A company that builds, leases and maintains packing machines needs a flat pneumatic cylinder for the narrow gaps between product lanes. It pushes, lifts and stops goods, driven by air both ways. Several lie wide face to wide face, so hoses and adjustments must be reached from the narrow sides. The tool on its single rod must keep its angle without an outside guide. A fitter sets the softness of the landing at each end with a screwdriver. The company's own fitters change worn seals at the bench with hand tools. Position switches already on the machines respond to a magnetic field.

The maker is a machining shop for air equipment that also moulds small rubber and plastic parts. Its die casting is limited to thin walls, and assembly is by hand.

| Need | Target or limit |
|---|---|
| Volume | 2,000 a year |
| Stroke | 250 mm, +2/0 |
| Push at 6 bar | 754 N before friction; 530 N on a moving load |
| Supply, surroundings | 1 to 10 bar filtered air; -20 to 80 °C |
| Guided load, braked at both ends | 40 kg at 250 mm/s; 2 kg at 1,000 mm/s |
| On the extended rod | 30 N across, 1.2 N m about it |
| Roll of the rod | at most 1.5° each way |
| Body section | at most 70 x 45 mm |
| Length, rod in | at most 460 mm |
| Mass | at most 2.3 kg |
| Field 2 mm off the body | at least 3 mT |
| Rod end | M12 x 1.25, 24 mm long; shoulder 30 mm ahead of the mounting face, rod in |
| Air ports | G1/4 |
| End mounting | four M6 threads each end, on 52 x 30 mm; 35 mm pilot at the rod end |
| Side mounting | two M6 threads per wide face at each end, 32 mm apart, 17 mm from the end face |

# The design

**A piston that cannot turn**

754 N at 6 bar needs 754 / 0.6 = 1,257 mm² of piston, the area of a 40 mm circle. At 10 bar that piston pushes 1,257 N. A 40 mm round bore fits the 45 mm height with 2.5 mm of wall, but a round piston turns, and I would have to add a guide for the tool. Two 28 mm bores side by side stop the rotation. They give only 739 N at 6 bar, need a yoke to reach one rod end, and double the seals and cushions.

I choose one oval bore, 51 x 28 mm with round ends: 23 x 28 + π x 14² = 1,260 mm². Its flat walls hold the rod's angle. With a 16 mm rod the return pull is about 635 N at 6 bar. A 40 kg load lifted vertically takes 392 N, just over half the push.

The price of the oval is bending in the wide walls. I make the barrel 61 x 39 mm, so they are 5.5 mm thick. Taken as a strip simply supported over the full 51 mm, which is harsher than the closed section, 10 bar gives 1 x 51² / 8 = 325 N mm per mm of length. That is 64 MPa, with at most 0.09 mm of bulge. Aluminium 6063-T6 carries it and lets the switches see through. The barrel weighs about 0.8 kg; in steel it would weigh 2.3 kg and use up the whole mass limit.

A sealing finish is hard to cut in a slot 28 mm high and 288 mm long. So the barrel is sawn from extruded tube, cold drawn over a plug, and no cutter touches its running surface. The shop faces, chamfers and taps the ends, then anodises it.

**Four corners, two jobs**

The oval leaves solid metal only in the corners, and the mounting threads must be there too, on 52 x 30 mm. Separate cap screws have nowhere to go. I therefore use one special screw per corner: M6 into the barrel, with an M6 female thread in its own head. The heads lie flush in open recesses. At 5 N m each clamps with about 5 / (0.2 x 0.006) = 4.2 kN, while 10 bar asks 315 N of it. At 16,000 a year these screws are worth heading tools.

The caps are 62 x 40 x 34 mm, too thick for the shop's die casting. A gravity casting would still need its spigot, bores, port and threads machined, so I saw 6061-T6 bar and mill it. The front cap also has its 35 mm nose turned. Ports sit on one narrow side and cushion needles on the other, clear of a stacked neighbour. At 1,000 mm/s the air leaves at 1.26 l/s through an 8 mm passage, about 25 m/s.

**Slowing down inside the caps**

Cushions ahead of the caps would lengthen the body at both ends. I put a 20 mm sleeve on each side of the piston, and it dives into a pocket in the cap. Over about the last 19 mm it closes a floating rubber seal. Air trapped over 1,260 - 314 = 946 mm² then leaves through a 2.5 mm bypass and past a needle in a 2 mm seat. On reversal the air lifts the seal and passes round it, so the piston starts freely.

The 40 kg load brings 1.25 J and the 2 kg load 1 J, besides the air still pushing. Piston and rod, about 0.6 kg, add 0.3 J at 1,000 mm/s. With the exhaust throttled I estimate a peak near 15 bar. A 2 mm polyurethane buffer takes the remaining knock. For 0.7 J with 754 N behind it I expect 0.5 mm of squeeze and 4.4 kN: half of 4.4 x 0.5 is 1.1 J, which matches 0.7 + 0.38. The sleeve tip has 1 mm of room in its pocket, so half remains.

The length follows: 5 mm of spigot at each end, 27 mm of piston with buffers, and 251 mm of travel make 288 mm of barrel. The 251 mm sits in the middle of the stroke tolerance.

**The piston and its rod**

A one-piece piston with loose sleeves means more joints to seal and centre. I split it across the middle into two equal halves, each with its sleeve in one piece. They are milled and turned from 6061-T6 bar, 4,000 a year of one shape. Four magnets and two pins are shut in between them. An M8 x 35 screw passes through 21 mm of floor and 14 mm into the rod. At 15 N m it clamps with 9.4 kN, twice the landing force. Under the rod's end, 67 mm² carries clamp and landing together at about 207 MPa, against a yield near 240. That is the most heavily pressed spot in the piston. With a friction factor of 0.15 instead of 0.2 the screw clamps with 12.5 kN, and the spot sees about 252 MPa, over yield. A lower torque must be worked out before release.

Two flats on the rod, 14.48 mm across in a 14.5 mm key, carry the torque into the front half. Two O-rings, one on the rod's tail and one between the halves, close the leak path along the screw. Each half has an oval lip seal facing its own chamber, with a metal wall behind it.

A split acetal band on both halves runs in the bore with 0.05 mm a side. The split lets heat close a gap instead of taking up the play.

The rod is ground 420 stainless bar, finished at 15.95 mm. Fully out, its tip is about 307 mm ahead of the bush's middle and the band only 50 mm behind it. So 30 N at the tip puts 184 N on the band and 214 N on the bush, or 0.9 MPa over 16 x 15 mm. A PTFE-lined bush takes that easily.

**What is bought, and how it goes together**

I buy the bush, rod seal, O-rings, pins, magnets, piston screw, rod nut and the needles' washers and retaining rings. There are no cables inside; hoses, valves and switches belong to the machine.

Seals and buffers go onto the halves first. The rod enters the front half, then come pins, magnets, O-ring, band, rear half and screw. The greased piston slides into the barrel. The front cap, already holding its bush, seals and needle, passes over the rod; 30° ramps at the rod's shoulder and flats spare the seal lip. The rear cap follows, and the rod nut goes on last.

For service, four screws release a cap with a 6 mm key. The rod seal and cushion seals snap out of the caps. The piston seals stretch off over their flanges without splitting the piston. For the band and the two O-rings inside I split the piston. Each needle is held in by a retaining ring over a washer, so that nobody can unscrew one under pressure. A rim staked over it would hold it too, but could not be opened for a new O-ring without spoiling it. With the air off, circlip pliers take out the ring, the washer follows and the needle unscrews.

**Against the brief**

- Stroke: met, 251 mm nominal, with 1 mm each way for tolerances.
- Push: met before friction, 756 N at 6 bar; 530 N on a moving load leaves 226 N for friction and back pressure, to be tested.
- Supply and temperature: strength met in the barrel wall, at 64 MPa for 10 bar and 97 MPa for the cushions' 15 bar, against a yield of at least 170; starting at 1 bar, sealing at -20 and 80 °C and the caps' screw seats in hard landings to be tested. Those seats, 22 mm² each, take up to 5.6 + 1.1 kN with a friction factor of 0.15, about 300 MPa against a yield near 240: the screws' torque must come down first.
- Braking 40 kg and 2 kg: to be tested. 40 kg at 1,000 mm/s would be 20 J, and I do not offer it.
- 30 N across the rod: to be tested. At nominal sizes the band bears after 0.08 mm, before the bush cocks at 0.17 mm. With the widest bore and thinnest band the shift could reach 0.21 mm, and the bush's edges would bear first. Bands must therefore be measured and matched to each bore for 0.05 mm a side, which keeps the shift to 0.13 mm.
- Roll under 1.2 N m: met. The worst fits give 0.13 mm at 11.5 mm from the axis, 0.65°. Wall bulge adds up to 0.45°, key play 0.17° and rod twist 0.05°: about 1.3° against 1.5°.
- Section: met, 62 x 40 mm of 70 x 45.
- Length: met, 410 mm of 460.
- Mass: met by estimate, 2.0 kg of 2.3.
- Field: 3 mT not shown yet at the corners. One magnet of 0.24 A m² gives 7.1 mT at 15 mm, and about 6 mT remains at the middle of the wide face. The barrel's rounded corners set the magnets' size: 6 mm long and in grade N35H, they would give only about 2.7 mT there. They are 8 mm long and in grade N45H, 1.32 T against 1.17 T. That gives about 2.7 x 8 / 6 x 1.32 / 1.17 = 4.1 mT at the corners and 7% less at 80 °C, 3.8 mT; how much of it the steel pins, screw and rod take must be measured. If it is over 0.8 mT, the pins must be non-magnetic or the magnets stronger.
- Rod end, ports and mounting threads: met as given.
- Seal changes with hand tools: met, for the two needle O-rings by the removable ring and washer. The washer's 4 mm hole stops the needle's 5.9 mm head, and 15 bar on the 6 mm bore pushes it with 28 x 1.5 = 42 N. The ring's lugs leave 8.4 - 2 x 2.4 = 3.6 mm for a 3 mm blade. The ring's hold against a needle forced outward, and the screwdriver's way past its lugs, have to be tested.
- Volume: suits the chosen processes; not costed.

design.py (build123d, millimetres) builds the pieces and their assembly, and ends with product, the parts list, where each made piece names the folder of its shop programs. Its other words: bodies: what moves as one, the first standing still; joins: how the copies of a body hold; joints: a tree, each at 0 in the pose drawn; holds_by: the pair that keeps a setting, or hand, or load; stops: copies that meet at the end of a range; order: each copy with the way it comes from, and how far; show: about six seconds of the product at work; yearly: how many are made in a year; spec: the ratings, loads, sizes and flows of such a product; drives: what moves each axis; tools: tool points with their payload.

FILE: design.py
"""Flat pneumatic cylinder, size 40, stroke 250: double acting, oval piston with magnets, adjustable cushions."""
from math import radians, tan

from build123d import *


# Bore and barrel
STROKE, OVERTRAVEL = 250, 1  # the stroke holds +2/0 as ISO 15552
TRAVEL = STROKE + OVERTRAVEL  # from stop to stop
BORE_W, BORE_H = 51, 28  # oval with the area of a 40 circle, drawn to +0.1/0 and Ra 0.4
BORE_R = BORE_H / 2
OVAL_SPAN = BORE_W - BORE_H  # between the oval's two arc centres
BORE_LEAD, LEAD_ANGLE = 1.3, 30  # lead-in for the seals
BARREL_W, BARREL_H, BARREL_R, BARREL_L = 61, 39, 4.5, 288
BARREL_TAP_DEPTH = 15
SCREW_SPAN_W, SCREW_SPAN_H = 52, 30
M6, M6_PITCH, M6_CORE, M6_CLEAR, M6_SINK = 6, 1, 5, 6.6, 6.6
EDGE, LEAD = 0.3, 0.5  # broken edges; lead-in chamfers
DRILL_POINT = 140

# Both caps
CAP_W, CAP_H, CAP_R, CAP_L = 62, 40, 4, 34
RECESS_R, RECESS_DEPTH = 7, 8  # open corners round the screw heads
NECK_HOLE_D, NECK_HOLE_DEPTH = 8, 12
CROSS_Z = CAP_L / 2  # plane of the port, the needle and the mounting holes
MOUNT_SPAN = 32
MOUNT_TAP_DEPTH, MOUNT_DRILL_DEPTH = 9, 11
SPIGOT_R, SPIGOT_L = BORE_R - 0.03, 5  # centres the rod bush on the bore
CORD, GLAND_W = 1.5, 2  # O-rings of caps and needles, and their grooves' width
GLAND_R, GLAND_Z = 12.85, -2.6  # root and middle of the spigot's groove
POCKET_D, POCKET_Z = 22, 24  # room for the cushion sleeve
CUSHION_GROOVE_D, CUSHION_GROOVE_Z, CUSHION_GROOVE_W = 26, 1.5, 4.5
CHANNEL_L, CHANNEL_W, CHANNEL_DEPTH = 49, 8, 0.6  # lets air under and round the landed buffer
BYPASS_D, BYPASS_WALL, BYPASS_Z = 2.5, 1, CROSS_Z + 0.5
BYPASS_X = -(CUSHION_GROOVE_D + BYPASS_D) / 2 - BYPASS_WALL
PORT_D, PORT_PITCH, PORT_CORE = 13.157, 1.337, 11.8  # G1/4 to ISO 228-1
PORT_TAP_DEPTH, PORT_DRILL_DEPTH, PORT_SINK, PASSAGE_D = 12, 14.2, 13.8, 8
PORT_SPOT_D, PORT_SPOT_DEPTH = 20, 1  # sealing face for the fitting
NEEDLE_BORE_D, NEEDLE_BORE_DEPTH, NEEDLE_SINK = 6, 9, 6.6
NEEDLE_THREAD, NEEDLE_PITCH, NEEDLE_TAP_DEPTH = 4, 0.5, 16  # bore and thread run on past the seated needle
NEEDLE_CORE = NEEDLE_THREAD - NEEDLE_PITCH
SEAT_D, SEAT_DEPTH = 2, 17.8
CLIP_GROOVE_D, CLIP_GROOVE_W, CLIP_GROOVE_AT = 8.4, 0.9, 1  # for the retaining ring over the needle
WASHER_D, WASHER_HOLE_D, WASHER_T = 7.9, 4, 0.5  # under the ring, stops the needle's head
MOUTH_D, MOUTH_DEPTH = 8, CLIP_GROOVE_AT + CLIP_GROOVE_W + WASHER_T

# Nose
NOSE_D, NOSE_L, NOSE_CHAMFER = 35, 20, 0.8
ROD_SEAL_D, ROD_SEAL_L, ROD_SEAT_L = 26, 10.7, 11
SNAP_D, SNAP_W, SNAP_DEPTH = 28, 2.2, 2  # groove for the rod seal's bead
ROD_HOLE_D = 16.5
BUSH_D, BUSH_L, BUSH_PRESS = 18, 15, 0.04  # wrapped bush to ISO 3547
NOSE_Z = CAP_L + NOSE_L

# Cap screw, tightened to 5 N m with thread locker
HEAD_D, HEAD_H = 9.6, RECESS_DEPTH
NECK_D, NECK_L, NECK_CONE_L = 7.6, 9.5, 2.5
SHANK_D, SCREW_L, SCREW_THREAD_L = M6 - 0.65 * M6_PITCH, 38, 15
SOCKET_AF, SOCKET_DEPTH = 6.1, 4  # for a 6 key
HEAD_TAP_DEPTH, HEAD_DRILL_DEPTH = 13, 15  # M6 end mounting thread

# Cushion needle, from its top down
NEEDLE_HEAD_D, NEEDLE_HEAD_L, NEEDLE_EDGE = NEEDLE_BORE_D - 0.1, 4.6, 0.2
NEEDLE_RING_D, NEEDLE_GLAND_D, NEEDLE_GLAND_AT = 3.5, 3.6, 3
NEEDLE_RELIEF_D, NEEDLE_RELIEF_W, NEEDLE_THREAD_END = 3.2, 1.5, 10.4
NEEDLE_STEM_D, NEEDLE_TIP_D, NEEDLE_CONE_L, NEEDLE_L = 2.6, 1.4, 4, 15.9
SLOT_W, SLOT_DEPTH = 0.8, 1.2
NEEDLE_SHUT = SEAT_DEPTH - NEEDLE_L + NEEDLE_CONE_L / 2  # depth of its top when the cone is seated
NEEDLE_LIFT = NEEDLE_SHUT - MOUTH_DEPTH

# Retaining ring DIN 472 for an 8 bore, as it lies in its groove
CLIP_T, CLIP_RIM, CLIP_GAP, CLIP_WAY_D = 0.8, 1.1, 1.6, 3.6  # the lugs leave a round way for the screwdriver
CLIP_LUGS_W, CLIP_LUGS_H, CLIP_EYE_D = 5.2, 1.4, 1

# Guide band: split, so that heat closes its gap and leaves its play
GUIDE_T, GUIDE_L, GUIDE_GAP = 2, 7.8, 1.5  # calibrated tape, 0/-0.03 in thickness
GUIDE_PLAY = 0.05  # a side, all round the bore
GUIDE_R = BORE_R - GUIDE_PLAY

# Buffer, 90 Shore A: a landing of 0.7 J presses it in by 0.5, with 4.4 kN
BUFFER_R, BUFFER_T, BUFFER_SEAT_D = 12, 2, 18.6
PEG_D, PEG_L, PEG_VENT_D, PEG_SQUEEZE, PEG_HOLE_DEPTH = 6, 2.5, 3, 0.2, 3

# Piston, from its middle plane outward
STOP_Z = (BARREL_L - 2 * SPIGOT_L - TRAVEL) / 2  # the buffer's face
FACE_Z = STOP_Z - BUFFER_T
GUIDE_SEAT_R, GUIDE_SEAT_L = GUIDE_R - GUIDE_T, GUIDE_L / 2 + 0.1
WALL_R, WALL_T = BORE_R - 0.3, 1.5  # backs the lip seal
SEAL_Z = GUIDE_SEAT_L + WALL_T
SEAL_SEAT_R, FLANGE_R, FLANGE_T = 10, 13.2, 1.5
SLEEVE_D, SLEEVE_L, SLEEVE_TIP_D, SLEEVE_TAPER_L = 20, 28, 18.6, 2.5
SLEEVE_Z = STOP_Z + SLEEVE_L
CUSHION_STROKE = 19  # travel with the sleeve in its seal
SLEEVE_BORE_D, FLOOR_Z, CENTRE_HOLE_D = 13.5, 10.5, 8.4
SLEEVE_MOUTH_D, SLEEVE_LEAD = 14.3, 1  # lead-in for the rod's O-ring
KEY_D, KEY_AF, KEY_CORNER_R, KEY_DEPTH = 16.5, 14.5, 2, 8  # two milled flats key the rod
KEY_MOUTH_D, KEY_START = 16.8, 2.3  # round, over the ramps of the rod's flats
PISTON_RING_D, FACE_GLAND_DEPTH = 11, 0.6  # half of the groove lies in each piston half
FACE_GLAND_D = PISTON_RING_D + 2 * CORD
PIN_D, PIN_L = 4, 10  # ISO 2338 h8, a slip fit, shut in between two reamed blind holes
PIN_SPAN, PIN_HOLE_DEPTH = 30, 5.7
MAGNET_D, MAGNET_L, MAGNET_SPAN, MAGNET_PLAY = 6, 8, 13, 0.1
M8, M8_PITCH, M8_CORE, M8_SINK = 8, 1.25, 6.8, 8.4
BOLT_L, BOLT_HEAD_D, BOLT_HEAD_H, BOLT_KEY, BOLT_KEY_DEPTH = 35, 13, 8, 6, 4.4  # ISO 4762 M8, 15 N m with thread locker

# Lip seals, drawn free
SEAL_L, SEAL_HEEL_L, SEAL_HEEL_GAP, LIP_T, LIP_SQUEEZE = 4, 1.8, 0.2, 1, 0.4
ROD_LIP_L = 4
CUSHION_D, CUSHION_L, CUSHION_LIP_D, CUSHION_HEEL_D = 24.6, 4, 19.2, 20.8
NOTCH_W, NOTCH_DEPTH, NOTCHES = 5, 0.8, 6  # ways for the returning air

# Rod, from its shoulder rearward
ROD_D, ROD_PLAY = 16, 0.05
ROD_OUT = 30  # shoulder ahead of the cap when retracted, as ISO 15552
ROD_THREAD, ROD_PITCH, ROD_THREAD_L = 12, 1.25, 24  # M12 x 1.25 to ISO 4395
ROD_RELIEF_D, ROD_RELIEF_W, ROD_TIP_CHAMFER = 10.2, 2.5, 1
ROD_LEAD, KEY_LEAD = 1.5, 1  # lengths of the lead-ins for the rod seal and the key
FLATS_AF, FLATS_L, FLATS_R = 13, 6.5, 3.5  # each flat runs out in a blended ramp, which the seal's lip climbs
TAIL_PLAY = 0.02  # in the sleeve's bore and across the key
TAIL_D, TAIL_L = SLEEVE_BORE_D - TAIL_PLAY, SLEEVE_Z - KEY_DEPTH - FLOOR_Z + EDGE
TAIL_FLATS_AF = KEY_AF - TAIL_PLAY
TAIL_GLAND_D, TAIL_GLAND_AT = 11.1, 18  # O-ring groove, beyond the piston screw's tip
ROD_TAP_DEPTH, ROD_DRILL_DEPTH = 17, 21
NUT_AF, NUT_H, NUT_GAP = 19, 6, 4  # DIN 439 B

# Places along the cylinder
AXIS_Z = CAP_H / 2
FRONT_X, REAR_X = CAP_L, CAP_L + BARREL_L  # the barrel's ends
PISTON_X = REAR_X - SPIGOT_L - STOP_Z
ROD_L = PISTON_X - FLOOR_Z + ROD_OUT  # shoulder to rear end
TAIL_Z = ROD_L - TAIL_L
TIP_X = -ROD_OUT - ROD_THREAD_L

LEAD_SLOPE = tan(radians(LEAD_ANGLE))
UP = (Align.CENTER, Align.CENTER, Align.MIN)
DOWN = (Align.CENTER, Align.CENTER, Align.MAX)
PORT_FACE = Plane((CAP_W / 2 - PORT_SPOT_DEPTH, 0, CROSS_Z), z_dir=(1, 0, 0))
NEEDLE_FACE = Plane((-CAP_W / 2, 0, CROSS_Z), x_dir=(0, 0, 1), z_dir=(-1, 0, 0))
MOUNT_FACES = [Plane((u * MOUNT_SPAN / 2, v * CAP_H / 2, CROSS_Z), z_dir=(0, v, 0)) for v in (1, -1) for u in (1, -1)]
SCREW_SPOTS = [(u * SCREW_SPAN_W / 2, v * SCREW_SPAN_H / 2) for u, v in ((1, 1), (-1, 1), (-1, -1), (1, -1))]
PIN_SPOTS = [(u * PIN_SPAN / 2, 0) for u in (1, -1)]
MAGNET_SPOTS = [(x, v * MAGNET_SPAN / 2) for x, _ in PIN_SPOTS for v in (1, -1)]
PEG_SPOTS = [(u * BYPASS_X, 0) for u in (1, -1)]


def point_length(d):
    """Height of a drill's cone."""
    return d / 2 / tan(radians(DRILL_POINT / 2))


def section(points):
    """A half section from (radius, height) corners, to revolve about Z."""
    with BuildSketch(Plane.XZ) as half:
        Polygon(*points, align=None)
    return half.sketch


def drilling(d, depth):
    """A drilled hole with its point, from z = 0 down."""
    with BuildPart() as hole:
        revolve(section([(0, 0), (0, -depth - point_length(d)), (d / 2, -depth), (d / 2, 0)]), Axis.Z)
    return hole.part


def sunk_bore(d, depth, mouth):
    """A flat-bottomed bore or plain thread with a 90 degree countersink, from z = 0 down."""
    with BuildPart() as hole:
        revolve(section([(0, 0), (0, -depth), (d / 2, -depth), (d / 2, (d - mouth) / 2), (mouth / 2, 0)]), Axis.Z)
    return hole.part


def oval_ring(half):
    """A half section carried round the oval: two half turns and two straights."""
    with BuildPart() as ring:
        start = Pos(OVAL_SPAN / 2, 0) * Rot(0, 0, -90) * half
        for turn in (Rot(0, 0, 0), Rot(0, 0, 180)):
            centre = (turn * Pos(OVAL_SPAN / 2, 0)).position
            revolve(turn * start, Axis(centre, (0, 0, 1)), 180)
            extrude(turn * start, OVAL_SPAN, dir=-centre.normalized())
    return ring.part


def make_barrel():
    with BuildPart() as barrel:
        with BuildSketch():
            RectangleRounded(BARREL_W, BARREL_H, BARREL_R)
        extrude(amount=BARREL_L)
        chamfer(barrel.edges().filter_by(Plane.XY), EDGE)
        with BuildSketch():
            SlotCenterToCenter(OVAL_SPAN, BORE_H)
            with Locations(*SCREW_SPOTS):
                Circle(M6_CORE / 2)
        extrude(amount=BARREL_L, mode=Mode.SUBTRACT)
        for end in (Plane.XY.offset(BARREL_L), Plane((0, 0, 0), x_dir=(1, 0, 0), z_dir=(0, 0, -1))):
            with BuildSketch(end):
                SlotCenterToCenter(OVAL_SPAN, BORE_H + 2 * BORE_LEAD * LEAD_SLOPE)
            extrude(amount=-2 * BORE_LEAD, taper=LEAD_ANGLE, mode=Mode.SUBTRACT)
            with Locations(end), Locations(*SCREW_SPOTS):
                add(sunk_bore(M6, BARREL_TAP_DEPTH, M6_SINK), mode=Mode.SUBTRACT)
    return barrel.part


def cap_body():
    """What both caps share. z = 0 lies on the barrel, +Z points outward, +X to the port."""
    with BuildPart() as cap:
        with BuildSketch():
            RectangleRounded(CAP_W, CAP_H, CAP_R)
        extrude(amount=CAP_L)
        chamfer(cap.edges().filter_by(Plane.XY), EDGE)

        # Spigot with its O-ring groove and air channel
        with BuildSketch():
            SlotCenterToCenter(OVAL_SPAN, 2 * SPIGOT_R)
        extrude(amount=-SPIGOT_L)
        chamfer(cap.edges().group_by(Axis.Z)[0], LEAD)
        with BuildSketch(Plane.XY.offset(GLAND_Z)):
            SlotCenterToCenter(OVAL_SPAN, BORE_H)
            SlotCenterToCenter(OVAL_SPAN, 2 * GLAND_R, mode=Mode.SUBTRACT)
        extrude(amount=GLAND_W / 2, both=True, mode=Mode.SUBTRACT)
        with BuildSketch(Plane.XY.offset(-SPIGOT_L)):
            SlotOverall(CHANNEL_L, CHANNEL_W)
        extrude(amount=CHANNEL_DEPTH, mode=Mode.SUBTRACT)

        # Cushion pocket, seal groove and bypass
        with Locations(Plane((0, 0, -SPIGOT_L), x_dir=(1, 0, 0), z_dir=(0, 0, -1))):
            add(sunk_bore(POCKET_D, SPIGOT_L + POCKET_Z, POCKET_D + 2 * LEAD), mode=Mode.SUBTRACT)
            with Locations((BYPASS_X, 0)):
                add(drilling(BYPASS_D, SPIGOT_L + BYPASS_Z), mode=Mode.SUBTRACT)
        with Locations((0, 0, CUSHION_GROOVE_Z)):
            Cylinder(CUSHION_GROOVE_D / 2, CUSHION_GROOVE_W, align=UP, mode=Mode.SUBTRACT)

        # Corner recesses and screw holes
        with BuildSketch(Plane.XY.offset(CAP_L)):
            with GridLocations(SCREW_SPAN_W + 2 * RECESS_R, SCREW_SPAN_H + 2 * RECESS_R, 2, 2):
                RectangleRounded(4 * RECESS_R, 4 * RECESS_R, RECESS_R)
        extrude(amount=-RECESS_DEPTH, mode=Mode.SUBTRACT)
        with Locations(Plane.XY.offset(CAP_L - RECESS_DEPTH)), Locations(*SCREW_SPOTS):
            Hole(M6_CLEAR / 2)
            add(drilling(NECK_HOLE_D, NECK_HOLE_DEPTH), mode=Mode.SUBTRACT)

        # M6 mounting holes in both wide faces
        with Locations(*MOUNT_FACES):
            add(drilling(M6_CORE, MOUNT_DRILL_DEPTH), mode=Mode.SUBTRACT)
            add(sunk_bore(M6, MOUNT_TAP_DEPTH, M6_SINK), mode=Mode.SUBTRACT)

        # G1/4 port and its passage to the pocket
        with Locations(PORT_FACE):
            Cylinder(PORT_SPOT_D / 2, PORT_SPOT_DEPTH, align=UP, mode=Mode.SUBTRACT)
            add(drilling(PORT_CORE, PORT_DRILL_DEPTH), mode=Mode.SUBTRACT)
            add(sunk_bore(PORT_D, PORT_TAP_DEPTH, PORT_SINK), mode=Mode.SUBTRACT)
            Hole(PASSAGE_D / 2, CAP_W / 2)

        # Needle bore, thread and seat
        with Locations(NEEDLE_FACE):
            Hole(SEAT_D / 2, CAP_W / 2)
            Hole(NEEDLE_CORE / 2, SEAT_DEPTH)
            Hole(NEEDLE_THREAD / 2, NEEDLE_TAP_DEPTH)
            add(sunk_bore(MOUTH_D, MOUTH_DEPTH, MOUTH_D + 2 * EDGE), mode=Mode.SUBTRACT)
        with Locations(NEEDLE_FACE.offset(-MOUTH_DEPTH)):
            add(sunk_bore(NEEDLE_BORE_D, NEEDLE_BORE_DEPTH - MOUTH_DEPTH, NEEDLE_SINK), mode=Mode.SUBTRACT)
        with Locations(NEEDLE_FACE.offset(-CLIP_GROOVE_AT)):
            Cylinder(CLIP_GROOVE_D / 2, CLIP_GROOVE_W, align=DOWN, mode=Mode.SUBTRACT)
    return cap.part


def make_front_cap():
    with BuildPart() as cap:
        add(cap_body())
        with Locations((0, 0, CAP_L)):
            Cylinder(NOSE_D / 2, NOSE_L, align=UP)
        chamfer(cap.edges().group_by(Axis.Z)[-1], NOSE_CHAMFER)
        with Locations((0, 0, NOSE_Z)):
            add(sunk_bore(ROD_SEAL_D, ROD_SEAT_L, ROD_SEAL_D + 2 * LEAD), mode=Mode.SUBTRACT)
            Hole(ROD_HOLE_D / 2)
        with Locations((0, 0, NOSE_Z - SNAP_DEPTH)):
            Cylinder(SNAP_D / 2, SNAP_W, align=DOWN, mode=Mode.SUBTRACT)
        # The bush goes in from the pocket, up to a shoulder
        with Locations(Plane((0, 0, POCKET_Z), z_dir=(0, 0, -1))):
            add(sunk_bore(BUSH_D, BUSH_L, BUSH_D + 2 * LEAD), mode=Mode.SUBTRACT)
    return cap.part


def make_rear_cap():
    with BuildPart() as cap:
        add(cap_body())  # closed and flat behind
    return cap.part


def make_cap_screw():
    with BuildPart() as screw:
        Cylinder(HEAD_D / 2, HEAD_H, align=UP)
        fillet(screw.edges().group_by(Axis.Z)[-1], LEAD)
        Cylinder(NECK_D / 2, NECK_L, align=DOWN)
        with Locations((0, 0, -NECK_L)):
            Cone(SHANK_D / 2, NECK_D / 2, NECK_CONE_L, align=DOWN)
        Cylinder(SHANK_D / 2, SCREW_L, align=DOWN)
        with Locations((0, 0, -SCREW_L)):
            Cylinder(M6 / 2, SCREW_THREAD_L, align=UP)
        chamfer(screw.edges().group_by(Axis.Z)[0], LEAD)
        with BuildSketch(Plane.XY.offset(HEAD_H)):
            RegularPolygon(SOCKET_AF / 2, 6, major_radius=False)
        extrude(amount=-SOCKET_DEPTH, mode=Mode.SUBTRACT)
        with Locations((0, 0, HEAD_H)):
            add(drilling(M6_CORE, HEAD_DRILL_DEPTH), mode=Mode.SUBTRACT)
            Hole(M6 / 2, HEAD_TAP_DEPTH)
    return screw.part


def make_cushion_needle():
    with BuildPart() as needle:
        Cylinder(NEEDLE_HEAD_D / 2, NEEDLE_HEAD_L, align=DOWN)
        chamfer(needle.edges().filter_by(GeomType.CIRCLE), NEEDLE_EDGE)
        Cylinder(NEEDLE_THREAD / 2, NEEDLE_THREAD_END, align=DOWN)
        chamfer(needle.edges().group_by(Axis.Z)[0], EDGE)
        Cylinder(NEEDLE_STEM_D / 2, NEEDLE_L - NEEDLE_CONE_L, align=DOWN)
        with Locations((0, 0, -NEEDLE_L)):
            Cone(NEEDLE_TIP_D / 2, NEEDLE_STEM_D / 2, NEEDLE_CONE_L, align=UP)
        # O-ring groove and thread relief
        for start, width, root in ((NEEDLE_GLAND_AT - GLAND_W / 2, GLAND_W, NEEDLE_GLAND_D),
                                   (NEEDLE_HEAD_L, NEEDLE_RELIEF_W, NEEDLE_RELIEF_D)):
            with BuildSketch(Plane.XY.offset(-start)):
                Circle(NEEDLE_BORE_D / 2)
                Circle(root / 2, mode=Mode.SUBTRACT)
            extrude(amount=-width, mode=Mode.SUBTRACT)
        Box(NEEDLE_BORE_D, SLOT_W, SLOT_DEPTH, align=DOWN, mode=Mode.SUBTRACT)
    return needle.part


def make_needle_washer():
    with BuildPart() as washer:
        Cylinder(WASHER_D / 2, WASHER_T, align=UP)
        Hole(WASHER_HOLE_D / 2)
    return washer.part


def make_retaining_ring():
    with BuildPart() as ring:
        with BuildSketch():
            Circle(CLIP_GROOVE_D / 2)
            Circle(CLIP_GROOVE_D / 2 - CLIP_RIM, mode=Mode.SUBTRACT)
            with Locations((0, CLIP_WAY_D / 2)):
                Rectangle(CLIP_LUGS_W, CLIP_LUGS_H, align=(Align.CENTER, Align.MIN))
            Rectangle(CLIP_GAP, CLIP_GROOVE_D, align=(Align.CENTER, Align.MIN), mode=Mode.SUBTRACT)
            with Locations(*[(u * (CLIP_GAP + CLIP_LUGS_W) / 4, CLIP_WAY_D / 2 + CLIP_EYE_D) for u in (1, -1)]):
                Circle(CLIP_EYE_D / 2, mode=Mode.SUBTRACT)
        extrude(amount=CLIP_T)
    return ring.part


def flat_pair(across, lead=0):
    """What two opposite flats take off the rod, from a shoulder at z = 0 up to their ramps."""
    y, out = across / 2, ROD_D / 2 + 1
    entry = [(y - EDGE, 0), (y, lead)] if lead else [(y, 0)]
    with BuildPart() as flats:
        with BuildSketch(Plane.YZ) as side:
            Polygon(*entry, (y, FLATS_L), (out, FLATS_L + (out - y) / LEAD_SLOPE), (out, 0), align=None)
            fillet(side.vertices().sort_by(Axis.Y)[-2], FLATS_R)
        extrude(amount=ROD_D / 2, both=True)
        mirror(about=Plane.XZ)
    return flats.part


def make_rod():
    r = (ROD_D - ROD_PLAY) / 2
    with BuildPart() as rod:
        Cone(r - ROD_LEAD * LEAD_SLOPE, r, ROD_LEAD, align=UP)
        with Locations((0, 0, ROD_LEAD)):
            Cylinder(r, TAIL_Z - ROD_LEAD, align=UP)
        chamfer(rod.edges().group_by(Axis.Z)[-1], LEAD)
        Cylinder(TAIL_D / 2, ROD_L, align=UP)
        chamfer(rod.edges().group_by(Axis.Z)[-1], EDGE)
        Cylinder(ROD_RELIEF_D / 2, ROD_RELIEF_W, align=DOWN)
        with Locations((0, 0, -ROD_RELIEF_W)):
            Cylinder(ROD_THREAD / 2, ROD_THREAD_L - ROD_RELIEF_W, align=DOWN)
        chamfer(rod.edges().group_by(Axis.Z)[0], ROD_TIP_CHAMFER)
        # Spanner flats, the flats that key it to the piston, and the O-ring groove
        add(flat_pair(FLATS_AF), mode=Mode.SUBTRACT)
        with Locations(Plane((0, 0, TAIL_Z), x_dir=(1, 0, 0), z_dir=(0, 0, -1))):
            add(flat_pair(TAIL_FLATS_AF, KEY_LEAD), mode=Mode.SUBTRACT)
        with BuildSketch(Plane.XY.offset(ROD_L - TAIL_GLAND_AT)):
            Circle(r)
            Circle(TAIL_GLAND_D / 2, mode=Mode.SUBTRACT)
        extrude(amount=GLAND_W / 2, both=True, mode=Mode.SUBTRACT)
        with Locations((0, 0, ROD_L)):
            add(drilling(M8_CORE, ROD_DRILL_DEPTH), mode=Mode.SUBTRACT)
            add(sunk_bore(M8, ROD_TAP_DEPTH, M8_SINK), mode=Mode.SUBTRACT)
    return rod.part


def make_piston_half():
    """Guide seat, seal groove and cushion sleeve in one piece; the two halves meet on z = 0."""
    with BuildPart() as half:
        for radius, start, end in ((GUIDE_SEAT_R, 0, GUIDE_SEAT_L), (WALL_R, GUIDE_SEAT_L, SEAL_Z),
                                   (SEAL_SEAT_R, SEAL_Z, FACE_Z - FLANGE_T), (FLANGE_R, FACE_Z - FLANGE_T, FACE_Z)):
            with BuildSketch(Plane.XY.offset(start)):
                SlotCenterToCenter(OVAL_SPAN, 2 * radius)
            extrude(amount=end - start)
        chamfer(half.edges().group_by(Axis.Z)[0], EDGE)

        # Cushion sleeve, with the buffer's groove at its root and the peg holes beside it
        with Locations((0, 0, FACE_Z)):
            Cylinder(BUFFER_SEAT_D / 2, BUFFER_T, align=UP)
            with Locations(*PEG_SPOTS):
                Cylinder(PEG_D / 2, PEG_HOLE_DEPTH, align=DOWN, mode=Mode.SUBTRACT)
        with Locations((0, 0, STOP_Z)):
            Cylinder(SLEEVE_D / 2, SLEEVE_L - SLEEVE_TAPER_L, align=UP)
        with Locations((0, 0, SLEEVE_Z)):
            Cone(SLEEVE_D / 2, SLEEVE_TIP_D / 2, SLEEVE_TAPER_L, align=DOWN)

        # Screw hole, bore for the rod's tail or the screw's head, and the key in its mouth
        with Locations((0, 0, FLOOR_Z)):
            add(sunk_bore(CENTRE_HOLE_D, FLOOR_Z, CENTRE_HOLE_D + 2 * EDGE), mode=Mode.SUBTRACT)
        with Locations((0, 0, SLEEVE_Z)):
            Hole(SLEEVE_BORE_D / 2, SLEEVE_Z - FLOOR_Z)
            add(sunk_bore(KEY_MOUTH_D, KEY_START, KEY_MOUTH_D + 2 * EDGE), mode=Mode.SUBTRACT)
        with BuildSketch(Plane.XY.offset(SLEEVE_Z)) as key:
            Circle(KEY_D / 2)
            Rectangle(SLEEVE_D, KEY_AF, mode=Mode.INTERSECT)
            fillet(key.edges().filter_by(GeomType.LINE).vertices(), KEY_CORNER_R)
        extrude(amount=-KEY_DEPTH, mode=Mode.SUBTRACT)
        with Locations((0, 0, SLEEVE_Z - KEY_DEPTH)):
            Cone(SLEEVE_BORE_D / 2, SLEEVE_MOUTH_D / 2, SLEEVE_LEAD, align=DOWN, mode=Mode.SUBTRACT)

        # Joint face: O-ring groove, pin holes and magnet pockets
        with BuildSketch():
            Circle(FACE_GLAND_D / 2)
            Circle(FACE_GLAND_D / 2 - GLAND_W, mode=Mode.SUBTRACT)
        extrude(amount=FACE_GLAND_DEPTH, mode=Mode.SUBTRACT)
        with Locations(Plane((0, 0, 0), x_dir=(1, 0, 0), z_dir=(0, 0, -1))):
            with Locations(*PIN_SPOTS):
                add(drilling(PIN_D, PIN_HOLE_DEPTH), mode=Mode.SUBTRACT)
                add(sunk_bore(PIN_D, LEAD, PIN_D + 2 * EDGE), mode=Mode.SUBTRACT)
            with Locations(*MAGNET_SPOTS):
                pocket = MAGNET_D + MAGNET_PLAY
                add(sunk_bore(pocket, (MAGNET_L + MAGNET_PLAY) / 2, pocket + 2 * EDGE), mode=Mode.SUBTRACT)
    return half.part


def make_piston_guide():
    """A parallel band on the seats of both halves, split in the middle of its upper flat."""
    with BuildPart() as guide:
        with BuildSketch():
            SlotCenterToCenter(OVAL_SPAN, 2 * GUIDE_R)
            SlotCenterToCenter(OVAL_SPAN, 2 * GUIDE_SEAT_R, mode=Mode.SUBTRACT)
            Rectangle(GUIDE_GAP, BORE_R, align=(Align.CENTER, Align.MIN), mode=Mode.SUBTRACT)
        extrude(amount=GUIDE_L / 2, both=True)
    return guide.part


def make_buffer():
    """A pad on the piston's face, sprung over the sleeve; its two hollow pegs hold its ends and leave the bypass open."""
    with BuildPart() as buffer:
        with BuildSketch():
            SlotCenterToCenter(OVAL_SPAN, 2 * BUFFER_R)
            Circle(BUFFER_SEAT_D / 2, mode=Mode.SUBTRACT)
        extrude(amount=BUFFER_T)
        with Locations(*PEG_SPOTS):
            Cylinder((PEG_D + PEG_SQUEEZE) / 2, PEG_L, align=DOWN)
        chamfer(buffer.edges().group_by(Axis.Z)[0], LEAD)
        with Locations(*PEG_SPOTS):
            Hole(PEG_VENT_D / 2)
    return buffer.part


def make_magnet():
    with BuildPart() as magnet:
        Cylinder(MAGNET_D / 2, MAGNET_L, align=UP)
        chamfer(magnet.edges().filter_by(GeomType.CIRCLE), EDGE / 2)
    return magnet.part


def make_piston_seal():
    """An oval U-cup: its heel lies on the groove's metal wall, its lips face the chamber."""
    inner, outer, middle = SEAL_SEAT_R - LIP_SQUEEZE, BORE_R + LIP_SQUEEZE, (SEAL_SEAT_R + BORE_R) / 2
    with BuildPart() as seal:
        add(oval_ring(section([
            (SEAL_SEAT_R, 0), (BORE_R - SEAL_HEEL_GAP, 0), (BORE_R - SEAL_HEEL_GAP, SEAL_HEEL_L),
            (outer, SEAL_L), (outer - LIP_T, SEAL_L), (middle + LIP_T / 2, SEAL_HEEL_L),
            (middle - LIP_T / 2, SEAL_HEEL_L), (inner + LIP_T, SEAL_L), (inner, SEAL_L), (SEAL_SEAT_R, SEAL_HEEL_L)])))
    return seal.part


def make_cushion_seal():
    """A floating ring: trapped air seats its flat face, incoming air lifts it and passes through the notches."""
    with BuildPart() as seal:
        revolve(section([
            (CUSHION_HEEL_D / 2, 0), (CUSHION_D / 2, 0), (CUSHION_D / 2, CUSHION_L), (CUSHION_HEEL_D / 2, CUSHION_L),
            (CUSHION_LIP_D / 2, LIP_T + LEAD), (CUSHION_LIP_D / 2, LIP_T)]), Axis.Z)
        with PolarLocations(POCKET_D / 2, NOTCHES):
            Box(NOTCH_W, NOTCH_W, NOTCH_DEPTH, align=UP, mode=Mode.SUBTRACT)
    return seal.part


def make_rod_seal():
    """Pressure lips at z = 0, the wiper on top, and a bead that snaps into the nose."""
    rod, seat, bead = ROD_D / 2, ROD_SEAL_D / 2, ROD_SEAT_L - SNAP_DEPTH
    inner, outer, middle, lips = rod - LIP_SQUEEZE, seat + LIP_SQUEEZE, (rod + seat) / 2, ROD_LIP_L
    with BuildPart() as seal:
        revolve(section([
            (inner, LEAD), (inner + LIP_T, LEAD), (middle, lips), (outer - LIP_T, 0), (outer, 0), (seat, lips),
            (seat, bead - SNAP_W), (SNAP_D / 2, bead - LEAD), (SNAP_D / 2, bead), (seat, bead),
            (seat, ROD_SEAL_L - LEAD), (middle + LEAD, ROD_SEAL_L - LEAD), (middle - LEAD, bead),
            (inner + LIP_T, ROD_SEAL_L), (inner, ROD_SEAL_L), (rod + EDGE, bead - LEAD), (rod + EDGE, lips)]), Axis.Z)
    return seal.part


def make_rod_bush():
    with BuildPart() as bush:
        Cylinder((BUSH_D + BUSH_PRESS) / 2, BUSH_L, align=UP)
        chamfer(bush.edges().filter_by(GeomType.CIRCLE), EDGE)
        Hole(ROD_D / 2)
    return bush.part


def make_cap_o_ring():
    """A round O-ring as it lies in the oval groove."""
    with BuildSketch(Plane.XZ) as cord, Locations((GLAND_R + CORD / 2, 0)):
        Circle(CORD / 2)
    with BuildPart() as ring:
        add(oval_ring(cord.sketch))
    return ring.part


def make_needle_o_ring():
    with BuildPart() as ring:
        Torus((NEEDLE_RING_D + CORD) / 2, CORD / 2)
    return ring.part


def make_piston_o_ring():
    with BuildPart() as ring:
        Torus((PISTON_RING_D + CORD) / 2, CORD / 2)
    return ring.part


def make_pin():
    with BuildPart() as pin:
        Cylinder(PIN_D / 2, PIN_L, align=UP)
        chamfer(pin.edges().filter_by(GeomType.CIRCLE), EDGE)
    return pin.part


def make_piston_screw():
    with BuildPart() as screw:
        Cylinder(BOLT_HEAD_D / 2, BOLT_HEAD_H, align=UP)
        Cylinder(M8 / 2, BOLT_L, align=DOWN)
        ends = screw.edges().group_by(Axis.Z)
        chamfer(ends[0] + ends[-1], LEAD)
        with BuildSketch(Plane.XY.offset(BOLT_HEAD_H)):
            RegularPolygon(BOLT_KEY / 2, 6, major_radius=False)
        extrude(amount=-BOLT_KEY_DEPTH, mode=Mode.SUBTRACT)
    return screw.part


def make_rod_nut():
    reach = NUT_H / 2 / LEAD_SLOPE
    with BuildPart() as nut:
        with BuildSketch():
            RegularPolygon(NUT_AF / 2, 6, major_radius=False)
        extrude(amount=NUT_H)
        face = NUT_AF / 2 - EDGE
        revolve(section([(0, 0), (face, 0), (face + reach, NUT_H / 2), (face, NUT_H), (0, NUT_H)]), Axis.Z, mode=Mode.INTERSECT)
        Hole(ROD_THREAD / 2)
    return nut.part


def on_axis(x, way):
    """A place on the cylinder's axis: the piece's Z points along way, its X to the port side."""
    return Plane((x, 0, AXIS_Z), x_dir=(0, 1, 0), z_dir=(way, 0, 0)).location


def thread(male, d, pitch, start, end):
    return {"male": male, "d": d, "pitch": pitch, "from": list(start), "to": list(end)}


def tapped(face, d, pitch, start, end):
    return thread(False, d, pitch, face.offset(-start).origin, face.offset(-end).origin)


FRONT, REAR = on_axis(FRONT_X, -1), on_axis(REAR_X, 1)
CAPS = (FRONT, REAR)
PISTON = on_axis(PISTON_X, 1)
HALVES = (on_axis(PISTON_X, -1), PISTON)
NEEDLE = NEEDLE_FACE.offset(NEEDLE_LIFT / 2 - NEEDLE_SHUT).location  # half open
MOUTH = NEEDLE_FACE.offset(-MOUTH_DEPTH).location  # the washer's seat
NEEDLE_TURN = 360 * NEEDLE_LIFT / 2 / NEEDLE_PITCH
CROSS_X = (FRONT_X - CROSS_Z, REAR_X + CROSS_Z)
MAGNETS = [f"Magnet-{n + 1}" for n in range(len(MAGNET_SPOTS))]
AHEAD, BEHIND, NEAR = [-1, 0, 0], [1, 0, 0], [0, -1, 0]
CAP_THREADS = [tapped(NEEDLE_FACE, NEEDLE_THREAD, NEEDLE_PITCH, NEEDLE_BORE_DEPTH, NEEDLE_TAP_DEPTH),
               tapped(PORT_FACE, PORT_D, PORT_PITCH, 0, PORT_TAP_DEPTH),
               *(tapped(face, M6, M6_PITCH, 0, MOUNT_TAP_DEPTH) for face in MOUNT_FACES)]


def cap_steps(n, inside):
    """Seals and needle go into cap n."""
    return [{"put": [f"Cushion seal-{n}"], "from": inside, "travel": 20},
            {"put": [f"Cap O-ring-{n}"], "from": inside, "travel": 10},
            {"group": f"needle {n}", "steps": [{"put": [f"Cushion needle-{n}"]},
                                               {"put": [f"Needle O-ring-{n}"], "from": NEAR, "travel": 10}]},
            {"put": [f"@needle {n}"], "from": NEAR, "travel": 25},
            {"put": [f"Needle washer-{n}"], "from": NEAR, "travel": 10},
            {"put": [f"Retaining ring-{n}"], "from": NEAR, "travel": 10}]


def half_steps(n, outside):
    """The lip seal is stretched over the flange of piston half n, the buffer over its sleeve."""
    return [{"put": [f"Piston half-{n}"]},
            {"put": [f"Piston seal-{n}"], "from": outside, "travel": 45},
            {"put": [f"Buffer-{n}"], "from": outside, "travel": 40}]


if __name__ == "__main__":
    cap_screw, needle, half, pin = make_cap_screw(), make_cushion_needle(), make_piston_half(), make_pin()
    piston_seal, cushion_seal, buffer, magnet = make_piston_seal(), make_cushion_seal(), make_buffer(), make_magnet()
    cap_ring, needle_ring, piston_ring = make_cap_o_ring(), make_needle_o_ring(), make_piston_o_ring()
    washer, clip = make_needle_washer(), make_retaining_ring()
    assembly = Compound(children=[
        on_axis(FRONT_X, 1) * make_barrel(),  # Barrel-1
        FRONT * make_front_cap(),  # Front cap-1
        REAR * make_rear_cap(),  # Rear cap-1
        *[cap * Pos(x, y, CAP_L - RECESS_DEPTH) * cap_screw for cap in CAPS for x, y in SCREW_SPOTS],  # Cap screw
        *[cap * Pos(0, 0, GLAND_Z) * cap_ring for cap in CAPS],  # Cap O-ring
        *[cap * Pos(0, 0, CUSHION_GROOVE_Z + CUSHION_GROOVE_W - CUSHION_L) * cushion_seal for cap in CAPS],  # Cushion seal
        *[cap * NEEDLE * needle for cap in CAPS],  # Cushion needle
        *[cap * NEEDLE * Pos(0, 0, -NEEDLE_GLAND_AT) * needle_ring for cap in CAPS],  # Needle O-ring
        *[cap * MOUTH * washer for cap in CAPS],  # Needle washer
        *[cap * MOUTH * Pos(0, 0, WASHER_T) * clip for cap in CAPS],  # Retaining ring
        FRONT * Pos(0, 0, POCKET_Z) * make_rod_bush(),  # Rod bush-1
        FRONT * Pos(0, 0, NOSE_Z - ROD_SEAT_L) * make_rod_seal(),  # Rod seal-1
        on_axis(-ROD_OUT, 1) * make_rod(),  # Rod-1
        on_axis(-ROD_OUT - NUT_GAP, -1) * make_rod_nut(),  # Rod nut-1
        *[side * half for side in HALVES],  # Piston half
        *[side * Pos(0, 0, SEAL_Z) * piston_seal for side in HALVES],  # Piston seal
        *[side * Pos(0, 0, FACE_Z) * buffer for side in HALVES],  # Buffer
        *[PISTON * Pos(0, 0, z) * piston_ring for z in (-FLOOR_Z - TAIL_GLAND_AT, 0)],  # Piston O-ring
        PISTON * make_piston_guide(),  # Piston guide-1
        *[PISTON * Pos(x, y, -MAGNET_L / 2) * magnet for x, y in MAGNET_SPOTS],  # Magnet
        *[PISTON * Pos(x, y, -PIN_L / 2) * pin for x, y in PIN_SPOTS],  # Pin
        PISTON * Pos(0, 0, FLOOR_Z) * make_piston_screw(),  # Piston screw-1
    ])

product = {
    "name": "Flat pneumatic cylinder 40 x 250",
    "yearly": 2000,
    "pieces": {
        "Barrel": {"folder": "barrel", "material": "aluminium 6063-T6", "finish": "#a9b2bc anodised aluminium",
                   "threads": [thread(False, M6, M6_PITCH, (x, y, z), (x, y, z + way * BARREL_TAP_DEPTH))
                               for z, way in ((0, 1), (BARREL_L, -1)) for x, y in SCREW_SPOTS]},
        "Front cap": {"folder": "front_cap", "material": "aluminium 6061-T6", "finish": "#7b8791 paint", "threads": CAP_THREADS},
        "Rear cap": {"folder": "rear_cap", "material": "aluminium 6061-T6", "finish": "#7b8791 paint", "threads": CAP_THREADS},
        "Cap screw": {"folder": "cap_screw", "material": "bolt steel 23MnB4", "finish": "zinc steel",
                      "threads": [thread(True, M6, M6_PITCH, (0, 0, SCREW_THREAD_L - SCREW_L), (0, 0, -SCREW_L))]},
        # The needle's black is a passivated zinc plate
        "Cushion needle": {"folder": "cushion_needle", "material": "free-cutting steel 11SMnPb30", "finish": "blackened steel",
                           "threads": [thread(True, NEEDLE_THREAD, NEEDLE_PITCH, (0, 0, -NEEDLE_HEAD_L - NEEDLE_RELIEF_W), (0, 0, -NEEDLE_THREAD_END))]},
        "Rod": {"folder": "rod", "material": "stainless steel 420", "finish": "polished stainless steel",
                "threads": [thread(True, ROD_THREAD, ROD_PITCH, (0, 0, -ROD_RELIEF_W), (0, 0, -ROD_THREAD_L)),
                            thread(False, M8, M8_PITCH, (0, 0, ROD_L), (0, 0, ROD_L - ROD_TAP_DEPTH))]},
        "Piston half": {"folder": "piston_half", "material": "aluminium 6061-T6", "finish": "aluminium"},
        "Piston guide": {"folder": "piston_guide", "material": "acetal (POM)", "finish": "white plastic"},
        "Buffer": {"folder": "buffer", "material": "TPU", "finish": "#d8c9a0 plastic"},
        "Piston seal": {"folder": "piston_seal", "material": "rubber NBR", "finish": "black rubber"},
        "Cushion seal": {"folder": "cushion_seal", "material": "rubber NBR", "finish": "black rubber"},
        "Rod seal": {"bought": "pneumatic rod seal with wiper 16 x 26 x 10.7, polyurethane", "material": "TPU", "finish": "black rubber", "grams": 3.5},
        "Rod bush": {"bought": "wrapped plain bush ISO 3547 16 x 18 x 15, PTFE lined", "material": "phosphor bronze", "finish": "bronze", "grams": 6},
        "Cap O-ring": {"bought": "O-ring 39 x 1.5 NBR 70", "material": "rubber NBR", "finish": "black rubber", "grams": 0.3},
        "Needle O-ring": {"bought": "ORING 3.5x1.5", "material": "rubber NBR"},
        "Needle washer": {"bought": "shim ring DIN 988 4 x 8 x 0.5, zinc plated", "material": "steel", "finish": "zinc steel", "grams": 0.14},
        "Retaining ring": {"bought": "retaining ring DIN 472 8 x 0.8", "material": "steel", "finish": "blackened steel", "grams": 0.15},
        "Piston O-ring": {"bought": "ORING 11x1.5", "material": "rubber NBR"},
        "Pin": {"bought": "ISO2338 4x10"},
        # NdFeB N45H, magnetised along the axis, all north poles forward: 6 to 9 mT at a switch on any face of the barrel, 4 mT at its corners
        "Magnet": {"bought": "MAGNET 6x8"},
        "Piston screw": {"bought": "ISO4762 M8x35"},
        "Rod nut": {"bought": "thin nut DIN 439 B M12 x 1.25", "material": "steel", "finish": "zinc steel", "grams": 9,
                    "threads": [thread(False, ROD_THREAD, ROD_PITCH, (0, 0, 0), (0, 0, NUT_H))]},
    },
    "bodies": {
        "housing": ["Barrel-1", "Front cap-1", "Rear cap-1", "Needle washer-1", "Needle washer-2", "Retaining ring-1", "Retaining ring-2"],
        "piston": ["Rod-1", "Rod nut-1", "Piston half-1", "Piston half-2", "Piston seal-1", "Piston seal-2", "Piston O-ring-1",
                   "Piston O-ring-2", "Piston guide-1", "Buffer-1", "Buffer-2", *MAGNETS, "Pin-1", "Pin-2", "Piston screw-1"],
        "front needle": ["Cushion needle-1", "Needle O-ring-1"],
        "rear needle": ["Cushion needle-2", "Needle O-ring-2"],
    },
    "joins": [["Rod bush-1", "Front cap-1", "press"], ["Rod seal-1", "Front cap-1", "snap"],
              ["Buffer-1", "Piston half-1", "snap"], ["Buffer-2", "Piston half-2", "snap"],
              *([magnet, "Piston half-1", "glue"] for magnet in MAGNETS),
              # The cushion seals spring into their grooves and then float there by 0.5, as check valves
              ["Cushion seal-1", "Front cap-1", "snap"], ["Cushion seal-2", "Rear cap-1", "snap"],
              ["Retaining ring-1", "Front cap-1", "snap"], ["Retaining ring-2", "Rear cap-1", "snap"]],
    "joints": [
        {"name": "stroke", "type": "slide", "on": "housing", "moves": "piston", "at": [0, 0, AXIS_Z], "axis": AHEAD, "range": [0, TRAVEL]},
        *({"name": f"{end} cushion", "type": "screw", "on": "housing", "moves": f"{end} needle", "at": [x, -CAP_W / 2, AXIS_Z],
           "axis": [0, 1, 0], "pitch": NEEDLE_PITCH, "range": [-NEEDLE_TURN, NEEDLE_TURN],
           "holds_by": [f"Needle O-ring-{n}", f"{end.title()} cap-1"]} for n, end, x in zip((1, 2), ("front", "rear"), CROSS_X)),
    ],
    "stops": [
        {"joint": "stroke", "at": 0, "between": ["Buffer-2", "Rear cap-1"]},
        {"joint": "stroke", "at": TRAVEL, "between": ["Buffer-1", "Front cap-1"]},
        *({"joint": f"{end} cushion", "at": way * NEEDLE_TURN, "between": [f"Cushion needle-{n}", stop]}
          for n, end in ((1, "front"), (2, "rear")) for way, stop in ((1, f"{end.title()} cap-1"), (-1, f"Needle washer-{n}"))),
    ],
    # Air is the only supply: 1 to 10 bar at the two G1/4 ports; valves and stop circuit are the host machine's.
    # rated and peak are the push at 6 and 10 bar before friction; the pull is 633 and 1056 N
    "drives": [{"joint": "stroke", "by": ["Barrel-1", "Piston half-1"], "rated": 754, "peak": 1257, "speed": 1000, "brake": False}],
    # The payload is a guided load along the axis; with the exhaust throttled, the cushions brake 40 kg from 250 mm/s and 2 kg from 1000 mm/s.
    # The extended rod bears 30 N across it and 1.2 N m about it.
    "tools": [{"on": "Rod-1", "at": [TIP_X, 0, AXIS_Z], "payload_kg": 40}],
    # Bore, guide, rod and all seals are greased for life as they go in
    "order": [
        {"put": ["Barrel-1"]},
        {"group": "piston", "steps": [
            *half_steps(1, AHEAD),
            {"group": "rod", "steps": [{"put": ["Rod-1"]}, {"put": ["Piston O-ring-1"], "from": BEHIND, "travel": 25}]},
            {"put": ["@rod"], "from": AHEAD, "travel": 40},
            {"put": ["Pin-1", "Pin-2"], "from": BEHIND, "travel": 20},
            {"put": MAGNETS, "from": BEHIND, "travel": 20},
            {"put": ["Piston O-ring-2"], "from": BEHIND, "travel": 20},
            {"put": ["Piston guide-1"], "from": BEHIND, "travel": 20},
            {"group": "rear half", "steps": half_steps(2, BEHIND)},
            {"put": ["@rear half"], "from": BEHIND, "travel": 20},
            {"put": ["Piston screw-1"], "from": BEHIND, "travel": 75}]},
        {"put": ["@piston"], "from": AHEAD, "travel": 320},
        {"group": "front cap", "steps": [
            {"put": ["Front cap-1"]},
            {"put": ["Rod bush-1"], "from": BEHIND, "travel": 55},
            {"put": ["Rod seal-1"], "from": AHEAD, "travel": 15},
            *cap_steps(1, BEHIND)]},
        {"put": ["@front cap"], "from": AHEAD, "travel": 100},
        {"put": [f"Cap screw-{n}" for n in (1, 2, 3, 4)], "from": AHEAD, "travel": 50},
        {"group": "rear cap", "steps": [{"put": ["Rear cap-1"]}, *cap_steps(2, AHEAD)]},
        {"put": ["@rear cap"], "from": BEHIND, "travel": 40},
        {"put": [f"Cap screw-{n}" for n in (5, 6, 7, 8)], "from": BEHIND, "travel": 50},
        {"put": ["Rod nut-1"], "from": AHEAD, "travel": 25},
    ],
    "show": [
        {"move": {"stroke": TRAVEL}, "seconds": 1.4},
        {"move": {"stroke": 0}, "seconds": 1.4},
        {"move": {"front cushion": 360, "rear cushion": 360}, "seconds": 0.8},
        {"move": {"stroke": TRAVEL - CUSHION_STROKE}, "seconds": 0.7, "steady": True},
        {"move": {"stroke": TRAVEL}, "seconds": 0.5, "steady": True},
        {"move": {"stroke": CUSHION_STROKE}, "seconds": 0.7, "steady": True},
        {"move": {"stroke": 0}, "seconds": 0.5, "steady": True},
    ],
    "spec": {
        "size": [REAR_X + CAP_L - TIP_X, CAP_W, CAP_H],
        "grams": 2000,
        "mates": [["Front cap-1", "G1/4"], ["Rear cap-1", "G1/4"], ["Rod-1", "M12x1.25"], ["Front cap-1", "M6"], ["Rear cap-1", "M6"]],
        "work": [{"drive": "stroke", "by": "fluid", "out": "stroke", "travel": STROKE, "newtons": 530, "rated": 754}],
        "loads": [{"in": "Barrel-1", "bar": 10}, {"joint": "stroke", "newtons": 1257}],
        "flows": [
            {"of": "air", "bar": 10, "in": [CROSS_X[0], CAP_W / 2 - 2, AXIS_Z], "out": [FRONT_X + SPIGOT_L - 2, BYPASS_X, AXIS_Z],
             "open": {"stroke": STROKE / 2}, "shut": {"stroke": TRAVEL, "front cushion": NEEDLE_TURN}},
            {"of": "air", "bar": 10, "in": [CROSS_X[1], CAP_W / 2 - 2, AXIS_Z], "out": [REAR_X - SPIGOT_L + 2, BYPASS_X, AXIS_Z],
             "open": {"stroke": STROKE / 2}, "shut": {"stroke": 0, "rear cushion": NEEDLE_TURN}},
        ],
    },
}
